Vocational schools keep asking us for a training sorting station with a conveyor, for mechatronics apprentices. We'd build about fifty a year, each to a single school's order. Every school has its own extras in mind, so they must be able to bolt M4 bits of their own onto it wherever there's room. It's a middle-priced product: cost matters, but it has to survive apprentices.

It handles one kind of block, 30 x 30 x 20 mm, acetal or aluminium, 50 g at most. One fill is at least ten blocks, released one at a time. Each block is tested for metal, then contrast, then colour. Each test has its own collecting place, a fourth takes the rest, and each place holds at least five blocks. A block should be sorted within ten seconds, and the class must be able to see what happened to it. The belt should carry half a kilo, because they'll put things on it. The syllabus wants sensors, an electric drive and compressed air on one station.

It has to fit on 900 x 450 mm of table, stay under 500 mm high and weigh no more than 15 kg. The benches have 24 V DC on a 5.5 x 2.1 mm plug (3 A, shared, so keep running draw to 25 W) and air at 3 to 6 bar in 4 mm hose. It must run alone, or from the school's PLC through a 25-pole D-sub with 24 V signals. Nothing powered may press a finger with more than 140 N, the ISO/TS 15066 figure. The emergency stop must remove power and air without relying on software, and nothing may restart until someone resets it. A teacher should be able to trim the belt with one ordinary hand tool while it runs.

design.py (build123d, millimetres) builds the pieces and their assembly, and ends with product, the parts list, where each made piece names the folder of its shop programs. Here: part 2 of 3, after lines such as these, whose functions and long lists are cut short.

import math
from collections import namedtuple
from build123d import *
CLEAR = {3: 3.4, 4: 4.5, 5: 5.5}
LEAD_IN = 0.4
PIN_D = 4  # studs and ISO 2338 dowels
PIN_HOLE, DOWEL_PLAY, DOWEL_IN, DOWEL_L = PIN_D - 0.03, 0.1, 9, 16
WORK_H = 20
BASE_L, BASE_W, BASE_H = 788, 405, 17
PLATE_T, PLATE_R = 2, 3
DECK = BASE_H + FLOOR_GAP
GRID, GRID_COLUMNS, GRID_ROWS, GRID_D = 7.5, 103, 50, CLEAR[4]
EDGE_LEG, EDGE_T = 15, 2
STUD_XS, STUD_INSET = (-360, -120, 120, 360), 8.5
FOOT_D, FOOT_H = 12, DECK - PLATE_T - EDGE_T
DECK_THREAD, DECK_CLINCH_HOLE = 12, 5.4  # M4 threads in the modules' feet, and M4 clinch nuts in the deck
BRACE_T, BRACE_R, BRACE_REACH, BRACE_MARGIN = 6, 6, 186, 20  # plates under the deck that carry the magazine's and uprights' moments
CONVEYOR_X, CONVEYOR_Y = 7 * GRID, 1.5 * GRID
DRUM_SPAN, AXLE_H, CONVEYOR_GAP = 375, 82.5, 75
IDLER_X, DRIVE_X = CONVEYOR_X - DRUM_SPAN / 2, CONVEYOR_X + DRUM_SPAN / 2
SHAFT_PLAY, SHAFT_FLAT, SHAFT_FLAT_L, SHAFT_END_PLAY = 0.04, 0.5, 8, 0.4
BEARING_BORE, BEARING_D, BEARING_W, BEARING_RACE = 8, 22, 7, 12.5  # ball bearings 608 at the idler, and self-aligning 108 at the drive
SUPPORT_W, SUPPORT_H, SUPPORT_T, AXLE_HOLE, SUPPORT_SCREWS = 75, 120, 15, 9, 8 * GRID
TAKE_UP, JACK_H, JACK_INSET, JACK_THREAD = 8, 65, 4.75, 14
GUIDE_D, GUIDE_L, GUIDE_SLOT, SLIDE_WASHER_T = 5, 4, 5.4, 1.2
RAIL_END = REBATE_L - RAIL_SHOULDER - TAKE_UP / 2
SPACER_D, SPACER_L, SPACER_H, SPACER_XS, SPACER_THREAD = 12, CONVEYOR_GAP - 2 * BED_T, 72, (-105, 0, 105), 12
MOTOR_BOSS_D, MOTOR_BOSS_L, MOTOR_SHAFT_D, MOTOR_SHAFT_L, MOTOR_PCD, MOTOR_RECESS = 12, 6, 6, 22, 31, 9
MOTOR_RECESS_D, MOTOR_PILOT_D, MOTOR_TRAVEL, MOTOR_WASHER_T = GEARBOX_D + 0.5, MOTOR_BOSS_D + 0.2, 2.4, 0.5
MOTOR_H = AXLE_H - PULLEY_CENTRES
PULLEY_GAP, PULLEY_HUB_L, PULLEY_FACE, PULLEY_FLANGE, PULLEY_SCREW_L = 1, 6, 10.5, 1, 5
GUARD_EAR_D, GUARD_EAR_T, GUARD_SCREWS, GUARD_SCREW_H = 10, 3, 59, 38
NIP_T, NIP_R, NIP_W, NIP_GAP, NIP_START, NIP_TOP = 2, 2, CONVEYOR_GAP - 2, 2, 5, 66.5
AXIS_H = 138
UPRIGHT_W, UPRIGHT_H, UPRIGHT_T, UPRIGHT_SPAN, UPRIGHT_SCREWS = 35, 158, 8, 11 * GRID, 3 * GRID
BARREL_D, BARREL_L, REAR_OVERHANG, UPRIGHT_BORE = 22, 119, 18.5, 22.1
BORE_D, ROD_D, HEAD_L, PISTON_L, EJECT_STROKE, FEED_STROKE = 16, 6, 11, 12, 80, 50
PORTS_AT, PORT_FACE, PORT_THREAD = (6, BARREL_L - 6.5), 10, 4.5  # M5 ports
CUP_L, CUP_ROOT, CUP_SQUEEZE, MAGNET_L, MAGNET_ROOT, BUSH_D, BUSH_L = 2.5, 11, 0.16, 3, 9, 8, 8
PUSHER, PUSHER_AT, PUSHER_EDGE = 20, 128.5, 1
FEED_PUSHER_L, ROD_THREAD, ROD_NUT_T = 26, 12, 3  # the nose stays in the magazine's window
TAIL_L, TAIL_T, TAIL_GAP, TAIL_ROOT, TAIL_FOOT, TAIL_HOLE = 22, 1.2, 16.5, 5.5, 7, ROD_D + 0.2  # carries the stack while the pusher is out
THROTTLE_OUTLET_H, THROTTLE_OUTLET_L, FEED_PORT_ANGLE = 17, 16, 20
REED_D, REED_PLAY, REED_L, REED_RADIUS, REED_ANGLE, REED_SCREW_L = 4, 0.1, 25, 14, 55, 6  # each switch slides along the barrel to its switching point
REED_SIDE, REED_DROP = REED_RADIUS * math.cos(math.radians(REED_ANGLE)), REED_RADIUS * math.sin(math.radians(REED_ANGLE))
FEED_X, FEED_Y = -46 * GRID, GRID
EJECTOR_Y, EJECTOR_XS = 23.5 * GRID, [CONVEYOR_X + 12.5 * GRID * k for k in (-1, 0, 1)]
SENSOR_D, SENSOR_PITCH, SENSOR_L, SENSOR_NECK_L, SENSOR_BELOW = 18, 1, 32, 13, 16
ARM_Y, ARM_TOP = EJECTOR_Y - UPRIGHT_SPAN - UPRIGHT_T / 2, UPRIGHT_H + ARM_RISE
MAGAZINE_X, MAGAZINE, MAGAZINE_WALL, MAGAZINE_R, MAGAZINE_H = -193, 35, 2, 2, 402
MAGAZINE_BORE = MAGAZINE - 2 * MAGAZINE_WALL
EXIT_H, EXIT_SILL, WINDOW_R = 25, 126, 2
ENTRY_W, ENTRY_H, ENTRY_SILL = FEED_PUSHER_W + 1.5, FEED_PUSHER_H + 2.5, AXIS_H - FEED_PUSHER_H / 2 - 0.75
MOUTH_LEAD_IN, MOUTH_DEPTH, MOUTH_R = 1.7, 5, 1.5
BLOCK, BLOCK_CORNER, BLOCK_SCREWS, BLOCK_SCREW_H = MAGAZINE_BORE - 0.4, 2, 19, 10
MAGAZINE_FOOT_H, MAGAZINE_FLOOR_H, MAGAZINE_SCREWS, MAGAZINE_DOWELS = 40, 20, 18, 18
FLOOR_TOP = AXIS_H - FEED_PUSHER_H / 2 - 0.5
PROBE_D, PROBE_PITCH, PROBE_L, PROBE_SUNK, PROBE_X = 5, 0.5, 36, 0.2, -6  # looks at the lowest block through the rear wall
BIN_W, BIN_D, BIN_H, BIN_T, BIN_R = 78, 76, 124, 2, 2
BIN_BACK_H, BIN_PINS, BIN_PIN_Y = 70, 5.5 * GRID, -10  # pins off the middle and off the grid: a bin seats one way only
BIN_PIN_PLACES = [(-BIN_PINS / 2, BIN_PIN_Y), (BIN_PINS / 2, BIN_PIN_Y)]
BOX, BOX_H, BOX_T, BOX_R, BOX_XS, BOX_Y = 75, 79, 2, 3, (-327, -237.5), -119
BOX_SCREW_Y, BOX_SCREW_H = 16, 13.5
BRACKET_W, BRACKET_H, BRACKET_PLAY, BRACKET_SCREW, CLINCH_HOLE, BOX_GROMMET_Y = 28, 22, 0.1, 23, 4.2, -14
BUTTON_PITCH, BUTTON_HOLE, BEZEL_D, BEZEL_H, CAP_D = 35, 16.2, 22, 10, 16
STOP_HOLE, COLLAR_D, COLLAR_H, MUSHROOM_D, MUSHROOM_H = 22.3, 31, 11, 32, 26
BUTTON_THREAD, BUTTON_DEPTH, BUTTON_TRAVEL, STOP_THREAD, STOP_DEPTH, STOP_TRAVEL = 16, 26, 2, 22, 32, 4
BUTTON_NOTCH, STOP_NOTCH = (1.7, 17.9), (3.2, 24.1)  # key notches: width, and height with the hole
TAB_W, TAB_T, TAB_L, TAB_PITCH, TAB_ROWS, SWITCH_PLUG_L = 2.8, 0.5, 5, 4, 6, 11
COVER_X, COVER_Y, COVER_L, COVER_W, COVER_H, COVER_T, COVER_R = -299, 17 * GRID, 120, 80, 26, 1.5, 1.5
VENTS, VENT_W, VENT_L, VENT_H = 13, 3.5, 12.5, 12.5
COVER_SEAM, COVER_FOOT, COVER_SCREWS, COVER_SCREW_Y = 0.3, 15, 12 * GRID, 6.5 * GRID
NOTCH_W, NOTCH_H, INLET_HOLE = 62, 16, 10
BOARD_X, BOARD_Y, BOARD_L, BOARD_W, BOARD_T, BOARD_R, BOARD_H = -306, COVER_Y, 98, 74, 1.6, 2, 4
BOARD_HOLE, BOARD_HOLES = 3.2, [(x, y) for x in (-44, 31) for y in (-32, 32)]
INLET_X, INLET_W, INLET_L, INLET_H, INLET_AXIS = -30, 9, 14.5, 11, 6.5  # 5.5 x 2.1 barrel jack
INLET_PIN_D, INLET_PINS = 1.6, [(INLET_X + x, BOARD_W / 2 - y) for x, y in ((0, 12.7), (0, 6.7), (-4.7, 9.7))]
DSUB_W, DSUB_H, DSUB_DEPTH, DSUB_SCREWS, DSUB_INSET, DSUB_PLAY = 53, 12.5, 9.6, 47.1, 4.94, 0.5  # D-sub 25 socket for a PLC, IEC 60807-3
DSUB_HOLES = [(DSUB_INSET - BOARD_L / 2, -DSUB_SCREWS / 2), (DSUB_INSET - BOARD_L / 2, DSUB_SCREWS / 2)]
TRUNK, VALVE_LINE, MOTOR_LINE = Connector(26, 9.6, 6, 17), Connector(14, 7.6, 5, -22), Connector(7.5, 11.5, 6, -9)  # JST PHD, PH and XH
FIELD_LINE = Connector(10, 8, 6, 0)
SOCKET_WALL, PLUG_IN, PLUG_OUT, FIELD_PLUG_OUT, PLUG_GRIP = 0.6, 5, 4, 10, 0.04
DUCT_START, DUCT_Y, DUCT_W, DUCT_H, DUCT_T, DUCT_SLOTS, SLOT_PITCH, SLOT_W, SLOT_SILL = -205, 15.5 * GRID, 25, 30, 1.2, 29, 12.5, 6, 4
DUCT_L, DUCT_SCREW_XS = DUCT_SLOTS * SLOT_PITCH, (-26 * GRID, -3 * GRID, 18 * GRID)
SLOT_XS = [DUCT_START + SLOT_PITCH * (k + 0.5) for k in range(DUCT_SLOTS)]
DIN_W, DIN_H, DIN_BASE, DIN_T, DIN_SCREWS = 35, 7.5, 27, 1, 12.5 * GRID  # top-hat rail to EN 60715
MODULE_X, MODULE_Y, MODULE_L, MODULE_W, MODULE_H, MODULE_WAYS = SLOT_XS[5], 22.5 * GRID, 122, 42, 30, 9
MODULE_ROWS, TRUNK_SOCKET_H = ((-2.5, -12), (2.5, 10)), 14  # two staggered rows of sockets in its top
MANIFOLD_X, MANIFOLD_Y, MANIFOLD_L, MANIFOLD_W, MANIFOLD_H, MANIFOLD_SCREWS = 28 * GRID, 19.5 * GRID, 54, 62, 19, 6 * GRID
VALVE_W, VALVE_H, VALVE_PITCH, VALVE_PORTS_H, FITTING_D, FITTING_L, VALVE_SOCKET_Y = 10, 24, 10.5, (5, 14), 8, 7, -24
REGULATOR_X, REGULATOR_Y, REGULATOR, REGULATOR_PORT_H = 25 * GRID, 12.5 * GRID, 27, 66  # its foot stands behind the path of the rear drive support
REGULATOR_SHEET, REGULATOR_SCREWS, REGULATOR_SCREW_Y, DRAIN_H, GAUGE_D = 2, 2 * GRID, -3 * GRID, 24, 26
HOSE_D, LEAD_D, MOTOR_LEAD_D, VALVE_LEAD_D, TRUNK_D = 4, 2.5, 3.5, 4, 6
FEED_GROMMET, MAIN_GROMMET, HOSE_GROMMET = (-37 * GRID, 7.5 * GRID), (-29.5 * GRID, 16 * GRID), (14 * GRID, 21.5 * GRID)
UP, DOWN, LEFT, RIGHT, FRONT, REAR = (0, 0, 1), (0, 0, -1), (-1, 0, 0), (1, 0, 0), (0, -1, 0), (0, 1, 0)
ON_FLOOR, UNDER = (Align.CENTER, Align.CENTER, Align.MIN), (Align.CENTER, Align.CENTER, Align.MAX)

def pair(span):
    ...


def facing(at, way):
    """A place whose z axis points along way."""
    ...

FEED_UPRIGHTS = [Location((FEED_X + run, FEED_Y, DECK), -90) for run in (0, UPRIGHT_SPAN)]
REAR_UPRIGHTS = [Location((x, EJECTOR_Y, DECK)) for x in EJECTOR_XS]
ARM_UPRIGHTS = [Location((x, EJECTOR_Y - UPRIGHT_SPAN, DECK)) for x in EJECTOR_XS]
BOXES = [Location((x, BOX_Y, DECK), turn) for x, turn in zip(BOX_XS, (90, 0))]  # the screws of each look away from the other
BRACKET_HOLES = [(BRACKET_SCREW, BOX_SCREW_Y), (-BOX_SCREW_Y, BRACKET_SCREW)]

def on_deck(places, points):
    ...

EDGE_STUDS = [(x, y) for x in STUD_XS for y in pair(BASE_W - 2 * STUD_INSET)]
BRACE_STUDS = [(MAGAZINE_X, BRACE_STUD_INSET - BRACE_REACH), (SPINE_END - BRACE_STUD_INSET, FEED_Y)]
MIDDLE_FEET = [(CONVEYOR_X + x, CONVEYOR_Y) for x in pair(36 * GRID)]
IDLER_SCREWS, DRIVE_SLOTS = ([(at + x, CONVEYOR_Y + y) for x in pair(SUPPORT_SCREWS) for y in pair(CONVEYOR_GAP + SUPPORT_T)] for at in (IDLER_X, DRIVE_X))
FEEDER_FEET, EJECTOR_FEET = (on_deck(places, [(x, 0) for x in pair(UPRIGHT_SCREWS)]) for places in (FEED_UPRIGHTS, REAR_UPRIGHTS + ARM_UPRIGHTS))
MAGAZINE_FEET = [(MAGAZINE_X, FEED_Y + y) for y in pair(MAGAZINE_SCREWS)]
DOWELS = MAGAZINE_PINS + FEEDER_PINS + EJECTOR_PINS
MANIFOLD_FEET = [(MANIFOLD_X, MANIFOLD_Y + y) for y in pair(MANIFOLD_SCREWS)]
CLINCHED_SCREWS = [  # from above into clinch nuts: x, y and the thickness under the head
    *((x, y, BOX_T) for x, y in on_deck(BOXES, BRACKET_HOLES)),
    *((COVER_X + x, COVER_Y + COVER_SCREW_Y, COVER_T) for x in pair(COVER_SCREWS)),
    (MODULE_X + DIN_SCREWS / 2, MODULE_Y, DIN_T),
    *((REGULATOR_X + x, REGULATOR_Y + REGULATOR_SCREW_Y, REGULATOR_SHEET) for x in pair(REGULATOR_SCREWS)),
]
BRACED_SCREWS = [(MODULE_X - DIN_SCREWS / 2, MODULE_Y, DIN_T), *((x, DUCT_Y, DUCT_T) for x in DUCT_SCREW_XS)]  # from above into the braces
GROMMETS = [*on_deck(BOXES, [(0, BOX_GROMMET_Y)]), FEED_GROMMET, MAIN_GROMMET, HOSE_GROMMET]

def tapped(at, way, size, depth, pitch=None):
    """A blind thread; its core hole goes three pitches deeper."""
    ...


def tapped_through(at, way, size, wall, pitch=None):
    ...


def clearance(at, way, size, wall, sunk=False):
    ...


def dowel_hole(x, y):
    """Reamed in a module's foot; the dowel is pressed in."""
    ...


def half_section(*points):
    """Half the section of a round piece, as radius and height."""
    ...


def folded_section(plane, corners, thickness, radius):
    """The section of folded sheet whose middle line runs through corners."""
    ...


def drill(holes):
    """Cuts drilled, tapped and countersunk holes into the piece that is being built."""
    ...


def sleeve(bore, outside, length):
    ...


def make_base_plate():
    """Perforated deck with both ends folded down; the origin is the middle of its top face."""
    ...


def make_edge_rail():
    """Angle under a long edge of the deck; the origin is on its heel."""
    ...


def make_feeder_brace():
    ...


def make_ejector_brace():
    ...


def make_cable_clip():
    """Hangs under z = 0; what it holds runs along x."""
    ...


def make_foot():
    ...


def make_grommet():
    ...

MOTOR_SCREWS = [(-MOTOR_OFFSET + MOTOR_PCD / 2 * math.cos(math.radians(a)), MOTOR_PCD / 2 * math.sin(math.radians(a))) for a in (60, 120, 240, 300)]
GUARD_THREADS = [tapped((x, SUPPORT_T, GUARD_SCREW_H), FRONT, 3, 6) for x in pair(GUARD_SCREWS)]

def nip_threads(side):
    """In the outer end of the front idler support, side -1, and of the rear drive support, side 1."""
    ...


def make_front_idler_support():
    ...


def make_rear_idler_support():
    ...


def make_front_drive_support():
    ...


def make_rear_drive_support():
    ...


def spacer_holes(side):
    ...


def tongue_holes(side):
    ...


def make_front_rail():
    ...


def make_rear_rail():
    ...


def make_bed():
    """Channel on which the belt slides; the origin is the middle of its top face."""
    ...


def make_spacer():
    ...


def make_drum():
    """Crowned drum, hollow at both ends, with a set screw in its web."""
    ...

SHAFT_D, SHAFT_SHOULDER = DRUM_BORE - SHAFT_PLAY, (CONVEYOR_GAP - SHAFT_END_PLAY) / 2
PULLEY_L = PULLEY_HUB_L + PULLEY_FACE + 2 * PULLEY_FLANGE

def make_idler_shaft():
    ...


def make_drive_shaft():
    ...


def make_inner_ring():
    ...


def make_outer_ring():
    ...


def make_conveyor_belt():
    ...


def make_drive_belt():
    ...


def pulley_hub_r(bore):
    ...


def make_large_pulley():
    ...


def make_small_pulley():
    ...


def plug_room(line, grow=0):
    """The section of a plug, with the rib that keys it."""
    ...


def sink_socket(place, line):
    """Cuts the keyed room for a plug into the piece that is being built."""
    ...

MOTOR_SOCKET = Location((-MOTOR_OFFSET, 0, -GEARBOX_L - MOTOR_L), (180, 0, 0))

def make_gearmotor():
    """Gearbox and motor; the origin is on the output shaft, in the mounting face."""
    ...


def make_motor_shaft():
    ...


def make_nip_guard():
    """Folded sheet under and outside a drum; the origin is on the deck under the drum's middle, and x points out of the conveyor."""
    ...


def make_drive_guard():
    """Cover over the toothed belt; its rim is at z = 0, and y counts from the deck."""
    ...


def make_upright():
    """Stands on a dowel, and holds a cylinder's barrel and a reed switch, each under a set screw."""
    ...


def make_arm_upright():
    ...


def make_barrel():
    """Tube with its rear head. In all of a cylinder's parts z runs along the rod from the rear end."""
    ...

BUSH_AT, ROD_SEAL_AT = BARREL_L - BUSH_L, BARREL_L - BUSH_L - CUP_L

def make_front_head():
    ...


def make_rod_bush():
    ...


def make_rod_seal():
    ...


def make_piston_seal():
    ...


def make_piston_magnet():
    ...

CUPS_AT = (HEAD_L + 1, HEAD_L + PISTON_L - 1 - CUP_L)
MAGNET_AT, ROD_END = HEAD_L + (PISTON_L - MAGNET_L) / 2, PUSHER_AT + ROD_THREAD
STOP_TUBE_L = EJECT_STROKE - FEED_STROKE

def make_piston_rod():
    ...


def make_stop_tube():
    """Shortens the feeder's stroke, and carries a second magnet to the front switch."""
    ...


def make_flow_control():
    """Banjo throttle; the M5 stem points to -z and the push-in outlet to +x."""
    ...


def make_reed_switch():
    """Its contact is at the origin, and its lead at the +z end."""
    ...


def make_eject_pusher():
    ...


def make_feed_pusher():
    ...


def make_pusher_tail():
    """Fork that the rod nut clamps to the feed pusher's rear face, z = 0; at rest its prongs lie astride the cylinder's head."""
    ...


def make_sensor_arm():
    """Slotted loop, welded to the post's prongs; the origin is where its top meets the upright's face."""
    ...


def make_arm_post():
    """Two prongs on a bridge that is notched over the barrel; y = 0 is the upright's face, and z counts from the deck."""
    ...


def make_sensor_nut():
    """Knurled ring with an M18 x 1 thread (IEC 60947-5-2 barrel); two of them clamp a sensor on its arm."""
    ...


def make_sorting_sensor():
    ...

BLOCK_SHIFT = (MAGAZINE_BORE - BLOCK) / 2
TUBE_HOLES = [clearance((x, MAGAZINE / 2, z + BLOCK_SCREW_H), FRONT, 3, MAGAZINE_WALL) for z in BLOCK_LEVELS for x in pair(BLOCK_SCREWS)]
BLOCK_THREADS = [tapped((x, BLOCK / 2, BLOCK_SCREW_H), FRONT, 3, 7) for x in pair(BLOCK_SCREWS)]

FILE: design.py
MAGAZINE_FOOT_HOLES = [*(tapped((0, y - BLOCK_SHIFT, 0), UP, 4, DECK_THREAD) for y in pair(MAGAZINE_SCREWS)), *(dowel_hole(x, -BLOCK_SHIFT) for x in pair(MAGAZINE_DOWELS))]
PROBE_THREAD = tapped_through((PROBE_X, MAGAZINE / 2, FLOOR_TOP + WORK_H / 2), FRONT, PROBE_D, MAGAZINE_WALL, PROBE_PITCH)
LIP_L, LIP_T = (MAGAZINE - BLOCK) / 2, FLOOR_TOP - EXIT_SILL


def make_magazine_tube():
    with BuildPart() as tube:
        with BuildSketch():
            RectangleRounded(MAGAZINE, MAGAZINE, MAGAZINE_R)
            Rectangle(MAGAZINE_BORE, MAGAZINE_BORE, mode=Mode.SUBTRACT)
        extrude(amount=MAGAZINE_H)
        with BuildSketch(Plane.YZ):
            with Locations((0, EXIT_SILL + EXIT_H / 2)):
                RectangleRounded(MAGAZINE_BORE, EXIT_H, WINDOW_R)
        extrude(amount=MAGAZINE, mode=Mode.SUBTRACT)
        with BuildSketch(Plane.YZ):
            with Locations((0, ENTRY_SILL + ENTRY_H / 2)):
                RectangleRounded(ENTRY_W, ENTRY_H, WINDOW_R)
        extrude(amount=-MAGAZINE, mode=Mode.SUBTRACT)
        for depth, side in ((MOUTH_DEPTH, MAGAZINE_BORE), (0, MAGAZINE_BORE + 2 * MOUTH_LEAD_IN)):
            with BuildSketch(Plane.XY.offset(MAGAZINE_H - depth)):
                RectangleRounded(side, side, MOUTH_R)
        loft(mode=Mode.SUBTRACT)
        drill([*TUBE_HOLES, PROBE_THREAD])
    return tube.part


def magazine_block(height, holes):
    with BuildPart() as block:
        Box(BLOCK, BLOCK, height, align=ON_FLOOR)
        chamfer(block.edges().filter_by(Axis.Z), BLOCK_CORNER)
        chamfer(block.edges().group_by(Axis.Z)[0], LEAD_IN)
        drill(BLOCK_THREADS + holes)
    return block.part


def make_magazine_foot():
    return magazine_block(MAGAZINE_FOOT_H, MAGAZINE_FOOT_HOLES)


def make_magazine_floor():
    """Goes in through the exit window, and stops with its lip on the sill."""
    with BuildPart() as floor:
        add(magazine_block(MAGAZINE_FLOOR_H, []))
        with BuildSketch(Plane.XY.offset(MAGAZINE_FLOOR_H)):
            with Locations((BLOCK / 2 + LIP_L / 2, 0)):
                Trapezoid(BLOCK - 2 * BLOCK_CORNER, LIP_L, 45, rotation=-90)
        extrude(amount=-LIP_T)
        chamfer(floor.edges().group_by(Axis.Z)[-1].sort_by(Axis.X)[0], LEAD_IN)
    return floor.part


# Bins; the origin is the middle of the bottom, and the open side looks to +y
BIN_FLOOR_W = BIN_W - 2 * BIN_T


def make_bin_wall():
    x, y = (BIN_W - BIN_T) / 2, (BIN_D - BIN_T) / 2
    with BuildPart() as wall:
        extrude(folded_section(Plane.XY, [(-x, BIN_D / 2), (-x, -y), (x, -y), (x, BIN_D / 2)], BIN_T, BIN_R), BIN_H, dir=UP)
        fillet(wall.edges().filter_by(Axis.X).group_by(Axis.Z)[-1].group_by(Axis.Y)[-1], BIN_R)
    return wall.part


def make_bin_floor():
    """Floor with a low back, over which the blocks fall in."""
    y = (BIN_D - BIN_T) / 2
    with BuildPart() as floor:
        extrude(folded_section(Plane.YZ, [(BIN_T - BIN_D / 2, BIN_T / 2), (y, BIN_T / 2), (y, BIN_BACK_H)], BIN_T, BIN_R), BIN_FLOOR_W / 2, both=True)
        fillet(floor.edges().filter_by(Axis.Z).group_by(Axis.Y)[0], BIN_R)
        with Locations(*BIN_PIN_PLACES):
            Hole(PIN_HOLE / 2)
    return floor.part


# Button boxes
SHELL_H = BOX_H - BOX_T
SHELL_HOLES = [clearance((BOX / 2, BOX_SCREW_Y, BOX_SCREW_H), LEFT, 3, BOX_T), clearance((-BOX_SCREW_Y, BOX / 2, BOX_SCREW_H), FRONT, 3, BOX_T)]
BUTTONS = [(x, y) for y in pair(BUTTON_PITCH) for x in pair(BUTTON_PITCH)]
BRACKET_FACE = BOX / 2 - BOX_T - BRACKET_PLAY
BRACKET_NEAR, BRACKET_FAR = (BOX_SCREW_Y + y for y in pair(BRACKET_W))


def make_box_shell():
    with BuildPart() as shell:
        with BuildSketch():
            RectangleRounded(BOX, BOX, BOX_R)
            RectangleRounded(BOX - 2 * BOX_T, BOX - 2 * BOX_T, BOX_R - BOX_T, mode=Mode.SUBTRACT)
        extrude(amount=SHELL_H)
        drill(SHELL_HOLES)
    return shell.part


def box_lid(d, notch, centres):
    with BuildPart() as lid:
        with BuildSketch():
            RectangleRounded(BOX, BOX, BOX_R)
            with Locations(*centres):
                Circle(d / 2, mode=Mode.SUBTRACT)
                Rectangle(notch[0], notch[1] - d / 2, align=(Align.CENTER, Align.MIN), mode=Mode.SUBTRACT)
        extrude(amount=BOX_T)
    return lid.part


def make_button_lid():
    return box_lid(BUTTON_HOLE, BUTTON_NOTCH, BUTTONS)


def make_stop_lid():
    return box_lid(STOP_HOLE, STOP_NOTCH, [(0, 0)])


def make_box_bracket():
    """Corner piece with an ear behind each of the shell's screws; the origin is under the box's middle."""
    ear, z = BRACKET_FACE - BOX_T / 2, BOX_T / 2
    with BuildPart() as bracket:
        extrude(folded_section(Plane.XZ.offset(-BOX_SCREW_Y), [(-BRACKET_FAR, z), (ear, z), (ear, BRACKET_H)], BOX_T, BOX_T), BRACKET_W / 2, both=True)
        extrude(folded_section(Plane.YZ.offset(-BOX_SCREW_Y), [(BRACKET_NEAR, z), (ear, z), (ear, BRACKET_H)], BOX_T, BOX_T), BRACKET_W / 2, both=True)
        with Locations(*BRACKET_HOLES):
            Hole(CLEAR[4] / 2)
        with Locations(*(facing(hole.at, hole.way) for hole in SHELL_HOLES)):
            Hole(CLINCH_HOLE / 2)
    return bracket.part


def switch_body(head, guide_d, thread, notch, depth, travel, tabs):
    """Bezel and threaded body with a key and plug-on tabs; the panel's face is z = 0, and the plunger's foot runs in a room below it."""
    guide, room, top = guide_d / 2 + 0.1, thread / 2 - 1.5, head[0][1]
    with BuildPart() as body:
        revolve(half_section((guide, top), *head, (thread / 2, 0), (thread / 2, -12), (thread / 2 - 0.6, -12), (thread / 2 - 0.6, -depth), (0, -depth),
                             (0, -6 - travel), (room, -6 - travel), (room, -4), (3.1, -4), (3.1, 2 - travel / 2), (guide, 2 - travel / 2)))
        with Locations((0, thread / 2)):
            Box(notch[0] - 0.2, 2 * (notch[1] - thread - 0.4), BOX_T - 0.2, align=UNDER)
        with Locations((0, 0, -depth)):
            with GridLocations(TAB_PITCH, TAB_ROWS, 2, tabs // 2):
                Box(TAB_T, TAB_W, TAB_L, align=UNDER)
    return body.part


def make_switch_plug():
    """Two receptacles in one housing, whose mouth is at z = 0."""
    with BuildPart() as housing:
        Box(2 * TAB_PITCH, TAB_ROWS - 1, SWITCH_PLUG_L, align=UNDER)
        with GridLocations(TAB_PITCH, TAB_ROWS, 2, 1):
            Box(TAB_T - PLUG_GRIP, TAB_W - PLUG_GRIP, TAB_L + 0.5, align=UNDER, mode=Mode.SUBTRACT)
    return housing.part


def plunger(head, thread):
    foot = thread / 2 - 1.6
    with BuildPart() as part:
        revolve(half_section((0, -6), (foot, -6), (foot, -4), (3, -4), (3, head[0][1]), *head))
    return part.part


def make_button_body():
    r = BEZEL_D / 2
    return switch_body([(r - 0.8, BEZEL_H), (r, BEZEL_H - 0.8), (r, 0)], CAP_D, BUTTON_THREAD, BUTTON_NOTCH, BUTTON_DEPTH, BUTTON_TRAVEL, 2)


def make_button_cap():
    r = CAP_D / 2
    return plunger([(r, 4), (r, BEZEL_H - 0.2), (r - 1, BEZEL_H), (0, BEZEL_H - 0.5)], BUTTON_THREAD)


def make_stop_body():
    r = COLLAR_D / 2
    return switch_body([(r - 3.5, COLLAR_H), (r - 2, COLLAR_H - 1), (r, 1), (r, 0)], CAP_D, STOP_THREAD, STOP_NOTCH, STOP_DEPTH, STOP_TRAVEL, 4)


def make_stop_mushroom():
    r, neck, top = MUSHROOM_D / 2, CAP_D / 2, MUSHROOM_H
    with BuildPart() as mushroom:
        add(plunger([(neck, 5), (neck, top - 10), (r - 4, top - 7), (r, top - 5), (r, top - 3), (0, top - 3)], STOP_THREAD))
        with BuildSketch(Plane.XZ):
            with BuildLine():
                TangentArc((0, top), (r, top - 3), tangent=(1, 0))
                Polyline((r, top - 3), (0, top - 3), (0, top))
            make_face()
        revolve()
    return mushroom.part


def nut(thread, across, height):
    with BuildPart() as part:
        with BuildSketch():
            RegularPolygon(across / 2, 6, major_radius=False)
            Circle(thread / 2, mode=Mode.SUBTRACT)
        extrude(amount=height)
    return part.part


# Controller
VENT_XS = [GRID * (k - (VENTS - 1) / 2) for k in range(VENTS)]
COVER_BEND = COVER_R + COVER_T
INLET_HOLE_X, INLET_HOLE_H = BOARD_X + INLET_X - COVER_X, BOARD_H + BOARD_T + INLET_AXIS
DSUB_NOTCH_W, DSUB_NOTCH_H = DSUB_W + 2 * DSUB_PLAY, BOARD_H + BOARD_T + DSUB_H + DSUB_PLAY


def make_controller_cover():
    """Folded hood with a slotted front and a foot at the rear; the origin is on the deck, under its middle."""
    x, y, z, wall_h = (COVER_L - COVER_T) / 2, (COVER_W - COVER_T) / 2, COVER_H - COVER_T / 2, COVER_H - COVER_BEND
    front_to_foot = [(-y, 0), (-y, z), (y, z), (y, COVER_T / 2), (COVER_W / 2 + COVER_FOOT, COVER_T / 2)]
    with BuildPart() as cover:
        extrude(folded_section(Plane.YZ, front_to_foot, COVER_T, COVER_R), COVER_L / 2 - COVER_BEND - COVER_SEAM, both=True)
        extrude(folded_section(Plane.XZ, [(-x, 0), (-x, z), (x, z), (x, 0)], COVER_T, COVER_R), COVER_W / 2 - COVER_BEND - COVER_SEAM, both=True)
        with Locations((0, -y, 0)):
            Box(COVER_L, COVER_T, wall_h - COVER_SEAM, align=ON_FLOOR)  # the front closes the corners
        with BuildSketch(Plane.XZ):
            with Locations(*((at, VENT_H) for at in VENT_XS)):
                SlotOverall(VENT_L, VENT_W, rotation=90)
        extrude(amount=COVER_W, mode=Mode.SUBTRACT)
        with Locations((x, 0, 0)):
            Box(2 * COVER_T, NOTCH_W, NOTCH_H, align=ON_FLOOR, mode=Mode.SUBTRACT)
        with Locations((-x, 0, 0)):
            Box(2 * COVER_T, DSUB_NOTCH_W, DSUB_NOTCH_H, align=ON_FLOOR, mode=Mode.SUBTRACT)
        with Locations(facing((INLET_HOLE_X, COVER_W / 2, INLET_HOLE_H), REAR)):
            Hole(INLET_HOLE / 2, COVER_T)
        with Locations(*((at, COVER_SCREW_Y) for at in pair(COVER_SCREWS))):
            Hole(CLEAR[4] / 2)
    return cover.part


def make_controller_board():
    with BuildPart() as board:
        with BuildSketch():
            RectangleRounded(BOARD_L, BOARD_W, BOARD_R)
            with Locations(*BOARD_HOLES, *DSUB_HOLES):
                Circle(BOARD_HOLE / 2, mode=Mode.SUBTRACT)
            with Locations(*INLET_PINS):
                Circle(INLET_PIN_D / 2, mode=Mode.SUBTRACT)
        extrude(amount=BOARD_T)
    return board.part


def socket(line):
    """Side-entry socket; its mouth is at z = 0."""
    with BuildPart() as body:
        Box(line.width, line.height, line.depth, align=UNDER)
        sink_socket(Location(), line)
    return body.part


def plug(line, grip=PLUG_OUT):
    with BuildPart() as body:
        extrude(plug_room(line, PLUG_GRIP), -PLUG_IN)
        Box(line.width - SOCKET_WALL, line.height - SOCKET_WALL, grip, align=ON_FLOOR)
    return body.part


def make_supply_jack():
    with BuildPart() as jack:
        Box(INLET_W, INLET_L, INLET_H, align=(Align.CENTER, Align.MAX, Align.MIN))
        with Locations(facing((0, 0, INLET_AXIS), REAR)):
            Hole(3.15, 9.5)
            Cylinder(1, 9.5, align=UNDER)
    return jack.part


def make_plc_socket():
    """Right-angle D-sub 25 with its two screw locks; z = 0 is the board's edge."""
    with BuildPart() as body:
        Box(DSUB_W, DSUB_H, DSUB_DEPTH, align=UNDER)
        with BuildSketch() as shell:
            Trapezoid(39.2, 7.9, 80, rotation=180)
            fillet(shell.vertices(), 2.5)
        extrude(amount=6.5)
        with BuildSketch():
            with GridLocations(DSUB_SCREWS, 1, 2, 1):
                RegularPolygon(2.4, 6, major_radius=False, rotation=30)
                Circle(1.4, mode=Mode.SUBTRACT)
        extrude(amount=5.4)
    return body.part


# Wiring and air
def make_duct():
    """Slotted wiring duct, from x = 0."""
    with BuildPart() as duct:
        Box(DUCT_L, DUCT_W, DUCT_H - DUCT_T, align=(Align.MIN, Align.CENTER, Align.MIN))
        with Locations((0, 0, DUCT_T)):
            Box(DUCT_L, DUCT_W - 2 * DUCT_T, DUCT_H, align=(Align.MIN, Align.CENTER, Align.MIN), mode=Mode.SUBTRACT)
        with Locations(*((x - DUCT_START, 0, SLOT_SILL) for x in SLOT_XS)):
            Box(SLOT_W, DUCT_W, DUCT_H, align=ON_FLOOR, mode=Mode.SUBTRACT)
        with Locations(*((x - DUCT_START, 0) for x in DUCT_SCREW_XS)):
            Hole(CLEAR[4] / 2)
    return duct.part


def make_duct_lid():
    with BuildPart() as lid:
        Box(DUCT_L, DUCT_W + 2 * DUCT_T, 3.5, align=(Align.MIN, Align.CENTER, Align.MAX))
        with Locations((0, 0, -DUCT_T)):
            Box(DUCT_L, DUCT_W, DUCT_H, align=(Align.MIN, Align.CENTER, Align.MAX), mode=Mode.SUBTRACT)
    return lid.part


def make_din_rail():
    a, b, top = DIN_BASE / 2, DIN_W / 2, DIN_H
    half = [(a, 0), (a, top - DIN_T), (b, top - DIN_T), (b, top), (a - DIN_T, top), (a - DIN_T, DIN_T)]
    with BuildPart() as rail:
        with BuildSketch(Plane.YZ):
            Polygon(*half, *((-y, z) for y, z in reversed(half)), align=None)
        extrude(amount=MODULE_L / 2, both=True)
        with Locations(*((x, 0) for x in pair(DIN_SCREWS))):
            Hole(CLEAR[4] / 2)
    return rail.part


FIELD_SOCKETS = [Location((x + SLOT_PITCH * (k - MODULE_WAYS // 2), y, MODULE_H)) for x, y in MODULE_ROWS for k in range(MODULE_WAYS)]
TRUNK_SOCKET = Plane((-MODULE_L / 2, -1, TRUNK_SOCKET_H), FRONT, LEFT).location


def make_io_module():
    """Two rows of three-pole sockets that look up, and one for the trunk, on a foot that snaps onto the rail."""
    a, b, hook, leg = MODULE_W / 2, DIN_W / 2, DIN_H - DIN_T, 1.5
    with BuildPart() as module:
        with BuildSketch(Plane.YZ):
            Polygon((-b, DIN_H), (b - leg, DIN_H), (b - leg, MODULE_H - 6), (b, MODULE_H - 6), (b, hook), (b - 0.6, hook), (b, hook - 2), (b + leg, hook - 2), (b + leg, MODULE_H),
                    (2 - a, MODULE_H), (-a, MODULE_H - 2), (-a, hook - 2), (-b, hook - 2), (0.3 - b, hook), (-b, hook), align=None)
        extrude(amount=MODULE_L / 2, both=True)
        for place in FIELD_SOCKETS:
            sink_socket(place, FIELD_LINE)
        sink_socket(TRUNK_SOCKET, TRUNK)
    return module.part


VALVE_YS = [VALVE_PITCH * (k - 2) for k in range(5)]  # dump valve, ejectors 3, 2 and 1, feeder
VALVE_PORTS = [[(-MANIFOLD_L / 2 - FITTING_L, y, z) for z in VALVE_PORTS_H] for y in VALVE_YS[1:]]
AIR_INLET = (6, -MANIFOLD_W / 2 - FITTING_L, MANIFOLD_H / 2)
VALVE_SOCKET = Plane((-MANIFOLD_L / 2, VALVE_SOCKET_Y, MANIFOLD_H / 2), FRONT, LEFT).location
SILENCERS = [facing((x, MANIFOLD_W / 2, MANIFOLD_H / 2), REAR) for x in pair(MANIFOLD_L / 2)]


def push_in_fitting(at, way, length=FITTING_L):
    with Locations(facing(at, way)):
        Cylinder(FITTING_D / 2, length, align=UNDER)
        Hole(HOSE_D / 2, FITTING_L)


def make_manifold():
    with BuildPart() as manifold:
        Box(MANIFOLD_L, MANIFOLD_W, MANIFOLD_H, align=ON_FLOOR)
        for ports in VALVE_PORTS:
            for at in ports:
                push_in_fitting(at, LEFT)
        push_in_fitting(AIR_INLET, FRONT)
        sink_socket(VALVE_SOCKET, VALVE_LINE)
        with Locations(*SILENCERS):
            Hole(2.5, 6)
        with Locations(*(facing((0, y, 0), DOWN) for y in pair(MANIFOLD_SCREWS))):
            Hole(2, DECK_THREAD)
    return manifold.part


def make_valve():
    """Spool body, and the taller solenoid with its override button."""
    with BuildPart() as valve:
        Box(MANIFOLD_L, VALVE_W, VALVE_H - 7, align=ON_FLOOR)
        with Locations((MANIFOLD_L / 4, 0)):
            Box(MANIFOLD_L / 2, VALVE_W, VALVE_H, align=ON_FLOOR)
        with Locations((-4, 0)):
            Cylinder(2, VALVE_H - 5, align=ON_FLOOR)
    return valve.part


def make_silencer():
    with BuildPart() as silencer:
        revolve(half_section((0, -4), (2.5, -4), (2.5, 0), (4, 0), (4, 3), (3.5, 3), (2.8, 13), (0, 13)))
    return silencer.part


AIR_OUTLET = (REGULATOR / 2 + FITTING_D / 2 + 0.5, 0, REGULATOR_PORT_H - 14)


def make_regulator():
    """Service unit on a bracket whose foot turns away from the bowl: hand valve, filter, regulator with a key lock in its knob, and gauge."""
    half, port, back = REGULATOR / 2, REGULATOR_PORT_H, REGULATOR / 2 + REGULATOR_SHEET
    with BuildPart() as regulator:
        with Locations((0, -half)):
            Box(REGULATOR, REGULATOR_SHEET, port + 8, align=(Align.CENTER, Align.MAX, Align.MIN))
            Box(REGULATOR, 2 * (-REGULATOR_SCREW_Y - back), REGULATOR_SHEET, align=(Align.CENTER, Align.MAX, Align.MIN))
        with Locations(*((x, REGULATOR_SCREW_Y) for x in pair(REGULATOR_SCREWS))):
            Hole(CLEAR[4] / 2)
        with Locations((0, 0, port)):
            Box(REGULATOR, REGULATOR, 24)
        revolve(half_section((0, DRAIN_H), (3, DRAIN_H), (3, DRAIN_H + 5), (9, DRAIN_H + 7), (11, DRAIN_H + 12), (11, port + 14), (8, port + 14), (8, port + 17),
                             (10, port + 17), (9.5, port + 29), (5, port + 29), (5, port + 31), (0, port + 31)))
        with Locations((0, 0, port + 31)):
            Box(5, 1.2, 8, align=UNDER, mode=Mode.SUBTRACT)  # keyway of the lock
        with Locations(facing((0, half + 11, port), REAR)):
            Cylinder(GAUGE_D / 2, 9, align=UNDER)
            Cylinder(5, 11, align=UNDER)
            Hole(GAUGE_D / 2 - 1.5, 1)
        with Locations(facing((0, 0, port), RIGHT)):
            Cylinder(3.5, 2 * AIR_OUTLET[0])
        push_in_fitting((-AIR_OUTLET[0], half + 34, port), REAR, half + 39)
        with Locations(facing((-AIR_OUTLET[0], half + 19, port), REAR)):
            Cylinder(5.5, 14)  # sleeve of the hand valve
        push_in_fitting(AIR_OUTLET, DOWN, 19)
    return regulator.part


# Standard parts
KEY = {3: 2, 4: 2.5}


def screw(d, length, head, key, key_depth):
    """Shank toward -z under the head's outline, with a hexagon socket."""
    r, tip = d / 2, 0.12 * d
    with BuildPart() as part:
        revolve(half_section((0, -length), (r - tip, -length), (r, tip - length), *head))
        with BuildSketch(Plane.XY.offset(head[-1][1])):
            RegularPolygon(key / 2, 6, major_radius=False)
        extrude(amount=-key_depth, mode=Mode.SUBTRACT)
    return part.part


def cap_screw(length):
    return screw(4, length, [(2, 0), (3.5, 0), (3.5, 3.6), (3.15, 4), (0, 4)], 3, 2.2)


def button_screw(d, length):
    return screw(d, length, [(d / 2, 0), (0.95 * d, 0), (0.95 * d, 0.08 * d), (0.86 * d, 0.22 * d), (0.65 * d, 0.42 * d), (0.39 * d, 0.55 * d), (0, 0.55 * d)], KEY[d], 0.35 * d)


def countersunk_screw(d, length):
    return screw(d, length, [(d / 2, -0.62 * d), (1.12 * d, 0), (0, 0)], KEY[d], 0.44 * d)


def shoulder_screw():
    """Its shoulder seats at z = 0."""
    r, top = GUIDE_D / 2, GUIDE_L + 4
    return screw(4, 8, [(2, 0), (r, 0), (r, GUIDE_L), (4.5, GUIDE_L), (4.5, top - 0.4), (4.1, top), (0, top)], KEY[4], 2.2)


def set_screw(d, length):
    return screw(d, length, [(d / 2, 0), (0, 0)], d / 2, 0.39 * length if length < 8 else 3)


def stud(length):
    with BuildPart() as part:
        Cylinder(PIN_D / 2, length, align=ON_FLOOR)
        chamfer(part.edges().sort_by(Axis.Z)[-1], 0.48)
    return part.part


def make_dowel():
    with BuildPart() as pin:
        Cylinder(PIN_D / 2, DOWEL_L, align=ON_FLOOR)
        chamfer(pin.edges().filter_by(GeomType.CIRCLE), LEAD_IN)
    return pin.part


def clinch_nut(d, hole, body, height):
    with BuildPart() as part:
        revolve(half_section((d / 2, -0.9), (hole / 2, -0.9), (hole / 2, 0), (body / 2, 0), (body / 2, height), (d / 2, height)))
    return part.part


# Places of the units
EDGES = [Plane((0, y, DECK - PLATE_T), way, DOWN).location for y, way in zip(pair(BASE_W), (LEFT, RIGHT))]
SIDES = (-1, 1)
AXLES = [Plane((x, CONVEYOR_Y, DECK + AXLE_H), RIGHT, REAR).location for x in (IDLER_X, DRIVE_X)]
BEARINGS = [axle * Pos(0, 0, z) for axle in AXLES for z in (-SHAFT_SHOULDER - BEARING_W, SHAFT_SHOULDER)]
REAR_FACE = CONVEYOR_Y + CONVEYOR_GAP / 2 + SUPPORT_T
NIP_GUARDS = [Location((IDLER_X, CONVEYOR_Y, DECK), 180), Location((DRIVE_X, CONVEYOR_Y, DECK))]
MOTOR = Plane((DRIVE_X, REAR_FACE - SUPPORT_T + MOTOR_RECESS, DECK + MOTOR_H), RIGHT, REAR).location
PULLEYS = [Plane((DRIVE_X, REAR_FACE + PULLEY_GAP, DECK + z), RIGHT, REAR).location for z in (AXLE_H, MOTOR_H)]
RODS = [  # feeder, then the ejectors: z along the rod, y up
    Plane((FEED_X - REAR_OVERHANG, FEED_Y, DECK + AXIS_H), REAR, RIGHT).location,
    *(Plane((x, EJECTOR_Y + REAR_OVERHANG, DECK + AXIS_H), RIGHT, FRONT).location for x in EJECTOR_XS),
]
BARRELS = [rod * Rot(0, 0, -90 if k else -FEED_PORT_ANGLE) for k, rod in enumerate(RODS)]
OUTLET_WAYS = [((0, 0, 1), (0, 0, -1)), *[((0, -1, 0), (0, -1, 0))] * 3]
THROTTLES = [barrel * Plane((PORT_FACE, 0, z), way, RIGHT).location for barrel, ways in zip(BARRELS, OUTLET_WAYS) for z, way in zip(PORTS_AT, ways)]
REEDS = [  # over the magnet at each end of its stroke
    rod * facing((-REED_SIDE if k else REED_SIDE, -REED_DROP, MAGNET_AT + MAGNET_L / 2 + run), way)
    for k, rod in enumerate(RODS)
    for run, way in ((0, UP), (EJECT_STROKE, DOWN))
]
UPRIGHTS = FEED_UPRIGHTS + REAR_UPRIGHTS + ARM_UPRIGHTS
SENSORS = [Location((x, FEED_Y, DECK + ARM_TOP)) for x in EJECTOR_XS]
TOWER = Location((MAGAZINE_X, FEED_Y, DECK))
PROBE = TOWER * facing(PROBE_THREAD.at, REAR) * Pos(0, 0, PROBE_SUNK - MAGAZINE_WALL)
BUTTON_PLACES, STOP_PLACE = [BOXES[0] * Pos(x, y, BOX_H) for x, y in BUTTONS], BOXES[1] * Pos(0, 0, BOX_H)
SWITCH_PLUGS = [*(place * Pos(0, 0, -BUTTON_DEPTH) for place in BUTTON_PLACES), *(STOP_PLACE * Pos(0, y, -STOP_DEPTH) for y in pair(TAB_ROWS))]
BOARD = Location((BOARD_X, BOARD_Y, DECK + BOARD_H))
BOARD_SOCKETS = [BOARD * Plane((BOARD_L / 2, line.y, BOARD_T + line.height / 2), REAR, RIGHT).location for line in (TRUNK, VALVE_LINE, MOTOR_LINE)]
MODULE, MANIFOLD, AIR_UNIT = Location((MODULE_X, MODULE_Y, DECK)), Location((MANIFOLD_X, MANIFOLD_Y, DECK)), Location((REGULATOR_X, REGULATOR_Y, DECK))


def beside(x, side):
    """The place of a support or side rail."""
    return Location((x, CONVEYOR_Y + side * CONVEYOR_GAP / 2, DECK))


def screwed_into(place, holes, lift=0):
    """The places of the screws that go into these holes."""
    return [place * facing(hole.at, -Vector(hole.way)) * Pos(0, 0, lift) for hole in holes]


def from_above(points):
    return [Location((x, y, DECK + thickness)) for x, y, thickness in points]


def from_below(points, lift=0):
    return [facing((x, y, DECK - PLATE_T - lift), DOWN) for x, y, *_ in points]


# Leads and hoses
BEND_RATIO, LANE, UNDER_DECK, HOSES_UNDER_DECK = 3.3, 3, -9.6, -10.3
DUCT_LEVELS, PLUG_ARCHES, SLACK_LOOP, SLACK_H = (21.5, 12.5), ((139.6, 9), (143, 12.5)), 27, 30
SPINE_CROSSING = (-238, -40)  # from here the buttons' leads pass under the brace between its screws
BLACK_LEAD, GREY_LEAD, HOSE = "black rubber", "grey plastic", "#2a5db0 plastic"


def over(x, y, height):
    return Vector(x, y, DECK + height)


def clip_between(start, end, share):
    run = Vector(end) - Vector(start)
    return Plane(over(*start, -PLATE_T) + run * share, run, UP).location


CLIPS = [*(clip_between(box, SPINE_CROSSING, 0.6) for box in GROMMETS[:2]), *(clip_between(FEED_GROMMET, HOSE_GROMMET, share) for share in (0.32, 0.52))]


def ahead_of(place, run):
    return (place * Pos(0, 0, run)).position


def laid(d, finish, *corners):
    """A lead or hose that runs straight from corner to corner, and rounds each."""
    ways = [(b - a).normalized() for a, b in zip(corners, corners[1:])]
    points = [(corners[0], ways[0])]
    for corner, before, after in zip(corners[1:], ways, ways[1:]):
        reach = BEND_RATIO * d * math.tan(math.radians(before.get_angle(after)) / 2)
        points += [(corner - before * reach, before), (corner + after * reach, after)]
    points.append((corners[-1], ways[-1]))
    return {"d": d, "finish": finish, "through": [["frame", list(at), list(way)] for at, way in points]}


def along_duct(k):
    """The lane of the k-th field lead in the duct, and its way out through a slot, up, and down onto its plug."""
    row, way = divmod(k, MODULE_WAYS)
    plug_end, slot = ahead_of(MODULE * FIELD_SOCKETS[k], FIELD_PLUG_OUT), MODULE_X + SLOT_PITCH * (way - MODULE_WAYS // 2)
    y, z = MAIN_GROMMET[1] + LANE * (1 - way // 3), DECK + DUCT_LEVELS[row] + LANE * (k % 3 - 1)
    rise, top = PLUG_ARCHES[row][0], plug_end.Z + PLUG_ARCHES[row][1]
    return y, z, [Vector(slot, y, z), Vector(slot, rise, z), Vector(plug_end.X, rise, top), Vector(plug_end.X, plug_end.Y, top), plug_end]


def box_leads():
    """From each switch's plug once round the box, so that the shell lifts off with its leads on, and to the grommet."""
    for k, plug_place in enumerate(SWITCH_PLUGS):
        box, end = k // len(BUTTONS), ahead_of(plug_place, -SWITCH_PLUG_L)
        level, (x, y), (gx, gy) = SLACK_H - LANE * k, tuple((BOXES[box].inverse() * Pos(end)).position)[:2], GROMMETS[box]
        ring = [(math.copysign(SLACK_LOOP, x), math.copysign(SLACK_LOOP, y))]
        while len(ring) < 3 or ring[-1][1] < 0:
            ring.append((-ring[-1][1], ring[-1][0]))
        loop = [over(*at, level) for at in on_deck([BOXES[box]], ring[1:])]
        yield [end, over(end.X, end.Y, level), *loop, over(gx + 2 * SIDES[k // 2 % 2], gy + 2 * SIDES[k % 2], level)]

def leads_under_deck():
    """From buttons and feeder: down through the deck, and up again into the duct."""
    starts = list(box_leads())
    for place, side in zip(REEDS, SIDES):
        starts.append([ahead_of(place, REED_L / 2), ahead_of(place, REED_L / 2 + 13), over(FEED_GROMMET[0] - 3.2, FEED_GROMMET[1] + 2 * side, 100)])
    for k, start in enumerate(starts):
        y, z, way_out = along_duct(k)
        x, level = MAIN_GROMMET[0] - LANE * (k % 3 - 1), UNDER_DECK - LANE / 2 * (k % 2)
        crossing = [over(SPINE_CROSSING[0] + LANE * (k // 2 - 1), SPINE_CROSSING[1], level)] * (k < len(SWITCH_PLUGS))
        yield laid(LEAD_D, BLACK_LEAD, *start, over(start[-1].X, start[-1].Y, level), *crossing, over(x, y, level), Vector(x, y, z), *way_out)


def magazine_lead():
    """Down behind the tube, and into the duct's first slot."""
    (y, z, way_out), turn = along_duct(MODULE_WAYS - 1), ahead_of(PROBE, PROBE_L + 9)
    return laid(LEAD_D, BLACK_LEAD, ahead_of(PROBE, PROBE_L), turn, Vector(SLOT_XS[0], turn.Y, z), Vector(SLOT_XS[0], y, z), *way_out)


def ejector_leads():
    """From each sensor and reed switch: down behind the duct, and in through its slots."""
    behind = DUCT_Y + DUCT_W
    for e, (x, sensor) in enumerate(zip(EJECTOR_XS, SENSORS)):
        tip, beside_barrel = ahead_of(sensor, SENSOR_L + SENSOR_NECK_L - SENSOR_BELOW), (x - BARREL_D / 2 - LANE, ARM_Y + 18)
        starts = [[tip, tip + Vector(0, 0, 19), over(x - 4, ARM_Y - 10, UPRIGHT_H + 12), over(*beside_barrel, UPRIGHT_H + 4), over(*beside_barrel, 85)]]
        starts += [[ahead_of(place, REED_L / 2), ahead_of(place, REED_L / 2 + 10)] for place in REEDS[2 * e + 2:2 * e + 4]]
        slots = [slot for slot in SLOT_XS if slot > x - 21]
        for n, (start, slot) in enumerate(zip(starts, slots)):
            y, z, way_out = along_duct(MODULE_WAYS + 3 * e + n)
            yield laid(LEAD_D, BLACK_LEAD, *start, over(slot, behind, 55), Vector(slot, behind, z), Vector(slot, y, z), *way_out)


def board_leads():
    trunk, valves, motor = (ahead_of(place, PLUG_OUT) for place in BOARD_SOCKETS)
    module, manifold, gearmotor = (ahead_of(place, PLUG_OUT) for place in (MODULE * TRUNK_SOCKET, MANIFOLD * VALVE_SOCKET, MOTOR * MOTOR_SOCKET))
    out, valve_lane, motor_lane, slot = Vector(10, 0, 0), (DUCT_Y - 8.5, 9), (DUCT_Y - 4, 8), SLOT_XS[-5]
    yield laid(TRUNK_D, GREY_LEAD, trunk, trunk + out, module - out, module)
    yield laid(VALVE_LEAD_D, GREY_LEAD, valves, valves + out, over(DUCT_START - 20, *valve_lane), over(SLOT_XS[-1] - 8, *valve_lane), manifold - out, manifold)
    turn = gearmotor - Vector(0, 13, 0)
    yield laid(MOTOR_LEAD_D, GREY_LEAD, motor, motor + out, over(DUCT_START - 20, *motor_lane), over(slot, *motor_lane),
               over(slot, REAR_FACE, 8), over(turn.X - 60, turn.Y, 8), turn, gearmotor)


def hoses():
    outlets = [place * facing((THROTTLE_OUTLET_L, 0, THROTTLE_OUTLET_H), RIGHT) for place in THROTTLES]
    ports = [[(MANIFOLD * Pos(at)).position for at in reversed(station)] for station in reversed(VALVE_PORTS)]
    for outlet, port, side in zip(outlets, ports[0], SIDES):
        down, up, rise = *((x + 0.8, y + 2.1 * side) for x, y in (FEED_GROMMET, HOSE_GROMMET)), 24 - 2 * side
        yield laid(HOSE_D, HOSE, outlet.position, ahead_of(outlet, 19), over(*down, 100), over(*down, HOSES_UNDER_DECK),
                   over(*up, HOSES_UNDER_DECK), over(*up, rise), port - Vector(20, 0, 0), port)
    for k in (1, 2, 3):
        for outlet, port, side in zip(outlets[2 * k:], ports[k], SIDES):
            turn = ahead_of(outlet, 14)
            x = turn.X + 1.5 - 2.5 * side
            yield laid(HOSE_D, HOSE, outlet.position, turn, over(turn.X, turn.Y, 70), over(x, port.Y, 45), Vector(x, port.Y, port.Z), port)
    start, end = (AIR_UNIT * Pos(AIR_OUTLET)).position, (MANIFOLD * Pos(AIR_INLET)).position
    yield laid(HOSE_D, HOSE, start, start - Vector(0, 0, 8), end - Vector(0, 16, 0), end)


if __name__ == "__main__":
    edge_rail, foot, grommet, spacer, drum, inner_ring, outer_ring = make_edge_rail(), make_foot(), make_grommet(), make_spacer(), make_drum(), make_inner_ring(), make_outer_ring()
    upright, arm_upright, barrel, front_head, piston_rod = make_upright(), make_arm_upright(), make_barrel(), make_front_head(), make_piston_rod()
    rod_bush, rod_seal, piston_seal, piston_magnet = make_rod_bush(), make_rod_seal(), make_piston_seal(), make_piston_magnet()
    flow_control, reed_switch, eject_pusher = make_flow_control(), make_reed_switch(), make_eject_pusher()
    sensor_arm, arm_post, sensor_nut, sensor = make_sensor_arm(), make_arm_post(), make_sensor_nut(), make_sorting_sensor()
    bin_wall, bin_floor, box_shell, box_bracket, cable_clip = make_bin_wall(), make_bin_floor(), make_box_shell(), make_box_bracket(), make_cable_clip()
    bracket_nut, panel_nut, brace_stud, brace_screw = clinch_nut(3, CLINCH_HOLE, 6.3, 1.5), clinch_nut(4, DECK_CLINCH_HOLE, 7.9, 2), stud(12), cap_screw(16)
    button_body, button_cap, button_nut, valve, silencer = make_button_body(), make_button_cap(), nut(BUTTON_THREAD, 19, 3), make_valve(), make_silencer()
    trunk_plug, valve_plug, motor_plug, field_plug = plug(TRUNK), plug(VALVE_LINE), plug(MOTOR_LINE), plug(FIELD_LINE, FIELD_PLUG_OUT)
    edge_stud, bin_pin, dowel, standoff, switch_plug = stud(10), stud(8), make_dowel(), sleeve(3, CLINCH_HOLE, BOARD_H + PLATE_T), make_switch_plug()
    guide_screw, slide_washer, wave_washer, motor_washer = shoulder_screw(), sleeve(5.3, 12, SLIDE_WASHER_T), sleeve(5.3, 10, 0.5), sleeve(3.2, 7, MOTOR_WASHER_T)
    deck_nut, foot_nut, rod_nut = nut(4, 7, 3.2), nut(4, 7, EDGE_T), nut(ROD_D, 10, ROD_NUT_T)
    deck_screw, panel_screw, cover_screw, arm_screw, board_screw = cap_screw(12), button_screw(4, 8), button_screw(3, 8), button_screw(3, 12), button_screw(3, 6)
    tongue_screw, spacer_screw, motor_screw = countersunk_screw(4, 10), countersunk_screw(4, 20), button_screw(3, 10)
    jack_screw, drum_screw, pulley_screw, barrel_screw, reed_screw = set_screw(5, 20), set_screw(5, 12), set_screw(3, PULLEY_SCREW_L), set_screw(4, 10), set_screw(3, REED_SCREW_L)
    corner_studs, inner_studs = [p for p in EDGE_STUDS if abs(p[0]) == STUD_XS[-1]], [p for p in EDGE_STUDS if abs(p[0]) < STUD_XS[-1]]
    rear_drive = beside(DRIVE_X, 1)
    nip_guard, nip_screws = make_nip_guard(), screwed_into(beside(IDLER_X, -1), nip_threads(-1), NIP_T) + screwed_into(rear_drive, nip_threads(1), NIP_T)
    motor_seats = [rear_drive * facing((x, SUPPORT_T, MOTOR_H + z), REAR) for x, z in MOTOR_SCREWS]
    guard_screws, box_screws = screwed_into(rear_drive, GUARD_THREADS, GUARD_EAR_T), [p for box in BOXES for p in screwed_into(box, SHELL_HOLES)]

    assembly = Compound(children=[
        Location((0, 0, DECK)) * make_base_plate(),  # Base plate-1
        *[place * edge_rail for place in EDGES],  # Edge rail
        *[facing((x, y, DECK), DOWN) * edge_stud for x, y in EDGE_STUDS],  # Edge stud
        *[Location((x, y, FOOT_H)) * foot for x, y in corner_studs + MIDDLE_FEET],  # Foot
        *[place * foot_nut for place in from_below(MIDDLE_FEET)],  # Foot nut
        *[Location((x, y, DECK)) * grommet for x, y in GROMMETS],  # Grommet
        Location((0, 0, DECK - PLATE_T)) * make_feeder_brace(),  # Feeder brace-1
        Location((0, 0, DECK - PLATE_T)) * make_ejector_brace(),  # Ejector brace-1
        *[facing((x, y, DECK), DOWN) * brace_stud for x, y in BRACE_STUDS],  # Brace stud
        *[place * panel_nut for place in from_below(CLINCHED_SCREWS)],  # Panel nut
        *[place * panel_screw for place in from_above(CLINCHED_SCREWS + BRACED_SCREWS + [(*p, 0) for p in MIDDLE_FEET])],  # Panel screw
        *[place * deck_nut for place in from_below(inner_studs, EDGE_T) + from_below(BRACE_STUDS, BRACE_T)],  # Deck nut
        *[place * slide_washer for place in from_below(DRIVE_SLOTS)],  # Slide washer
        *[place * wave_washer for place in from_below(DRIVE_SLOTS, SLIDE_WASHER_T)],  # Wave washer
        *[place * guide_screw for place in from_below(DRIVE_SLOTS, -PLATE_T)],  # Guide screw
        *[place * deck_screw for place in from_below(IDLER_SCREWS + MANIFOLD_FEET)],  # Deck screw
        *[place * brace_screw for place in from_below(MAGAZINE_FEET + FEEDER_FEET + EJECTOR_FEET, BRACE_T)],  # Brace screw
        *[facing((x, y, DECK + DOWEL_IN), DOWN) * dowel for x, y in DOWELS],  # Dowel
        *[place * cable_clip for place in CLIPS],  # Cable clip

        beside(IDLER_X, -1) * make_front_idler_support(),  # Front idler support-1
        beside(IDLER_X, 1) * make_rear_idler_support(),  # Rear idler support-1
        beside(DRIVE_X, -1) * make_front_drive_support(),  # Front drive support-1
        rear_drive * make_rear_drive_support(),  # Rear drive support-1
        beside(CONVEYOR_X, -1) * make_front_rail(),  # Front rail-1
        beside(CONVEYOR_X, 1) * make_rear_rail(),  # Rear rail-1
        *[place * tongue_screw for side in SIDES for place in screwed_into(beside(CONVEYOR_X, side), tongue_holes(side))],  # Tongue screw
        *[beside(CONVEYOR_X, side) * facing((RAIL_END + 20, side * JACK_INSET, JACK_H), RIGHT) * jack_screw for side in SIDES],  # Jack screw
        Location((CONVEYOR_X, CONVEYOR_Y, DECK + SUPPORT_H)) * make_bed(),  # Bed-1
        *[facing((CONVEYOR_X + x, CONVEYOR_Y, DECK + SPACER_H), REAR) * spacer for x in SPACER_XS],  # Spacer
        *[place * spacer_screw for side in SIDES for place in screwed_into(beside(CONVEYOR_X, side), spacer_holes(side))],  # Spacer screw
        *[place * outer_ring for place in BEARINGS[:2]],  # Bearing outer ring
        *[place * inner_ring for place in BEARINGS[:2]],  # Bearing inner ring
        *[place * outer_ring for place in BEARINGS[2:]],  # Drive bearing outer ring
        *[place * inner_ring for place in BEARINGS[2:]],  # Drive bearing inner ring
        AXLES[0] * make_idler_shaft(),  # Idler shaft-1
        AXLES[1] * make_drive_shaft(),  # Drive shaft-1
        *[axle * drum for axle in AXLES],  # Drum
        *[axle * facing((SHAFT_D / 2 - SHAFT_FLAT + 12, 0, 0), RIGHT) * drum_screw for axle in AXLES],  # Drum screw
        AXLES[0] * make_conveyor_belt(),  # Conveyor belt-1
        MOTOR * make_gearmotor(),  # Gearmotor-1
        MOTOR * make_motor_shaft(),  # Motor shaft-1
        *[place * motor_washer for place in motor_seats],  # Motor washer
        *[place * Pos(0, 0, MOTOR_WASHER_T) * motor_screw for place in motor_seats],  # Motor screw
        PULLEYS[0] * make_large_pulley(),  # Large pulley-1
        PULLEYS[1] * make_small_pulley(),  # Small pulley-1
        *[place * facing((pulley_hub_r(bore) - SHAFT_FLAT, 0, PULLEY_HUB_L / 2), RIGHT) * pulley_screw for place, bore in zip(PULLEYS, (BEARING_BORE, MOTOR_SHAFT_D))],  # Pulley screw
        PULLEYS[0] * Location((0, 0, PULLEY_L - PULLEY_FLANGE - PULLEY_FACE / 2), 90) * make_drive_belt(),  # Drive belt-1
        Plane((DRIVE_X, REAR_FACE, DECK), LEFT, REAR).location * make_drive_guard(),  # Drive guard-1
        *[place * nip_guard for place in NIP_GUARDS],  # Nip guard
        *[place * cover_screw for place in guard_screws + screwed_into(TOWER, TUBE_HOLES) + box_screws + nip_screws],  # Cover screw

        *[place * upright for place in FEED_UPRIGHTS + REAR_UPRIGHTS],  # Upright
        *[place * arm_upright for place in ARM_UPRIGHTS],  # Arm upright
        *[place * Pos(0, 0, AXIS_H + BARREL_D / 2 + 10) * barrel_screw for place in UPRIGHTS],  # Barrel screw
        *[place * facing((-REED_SIDE - REED_D / 2 - REED_SCREW_L, 0, AXIS_H - REED_DROP), LEFT) * reed_screw for place in UPRIGHTS],  # Reed screw
        *[place * barrel for place in BARRELS],  # Cylinder barrel
        *[place * front_head for place in BARRELS],  # Cylinder head
        *[place * Pos(0, 0, BUSH_AT) * rod_bush for place in RODS],  # Rod bush
        *[place * Pos(0, 0, ROD_SEAL_AT) * rod_seal for place in RODS],  # Rod seal
        *[place * piston_rod for place in RODS],  # Piston rod
        *[place * seat * piston_seal for place in RODS for seat in (Pos(0, 0, CUPS_AT[0]), facing((0, 0, CUPS_AT[1] + CUP_L), DOWN))],  # Piston seal
        *[place * Pos(0, 0, MAGNET_AT) * piston_magnet for place in RODS + [RODS[0] * Pos(0, 0, STOP_TUBE_L)]],  # Piston magnet
        RODS[0] * Pos(0, 0, HEAD_L + PISTON_L) * make_stop_tube(),  # Stop tube-1
        *[place * Pos(0, 0, PUSHER_AT - ROD_NUT_T - (0 if k else TAIL_T)) * rod_nut for k, place in enumerate(RODS)],  # Rod nut
        RODS[0] * Pos(0, 0, PUSHER_AT) * make_pusher_tail(),  # Pusher tail-1
        RODS[0] * Pos(0, 0, PUSHER_AT) * make_feed_pusher(),  # Feed pusher-1
        *[place * Pos(0, 0, PUSHER_AT) * eject_pusher for place in RODS[1:]],  # Eject pusher
        *[place * flow_control for place in THROTTLES],  # Flow control
        *[place * reed_switch for place in REEDS],  # Reed switch
        *[Location((x, ARM_Y, DECK + ARM_TOP)) * sensor_arm for x in EJECTOR_XS],  # Sensor arm
        *[Location((x, ARM_Y, DECK)) * arm_post for x in EJECTOR_XS],  # Arm post
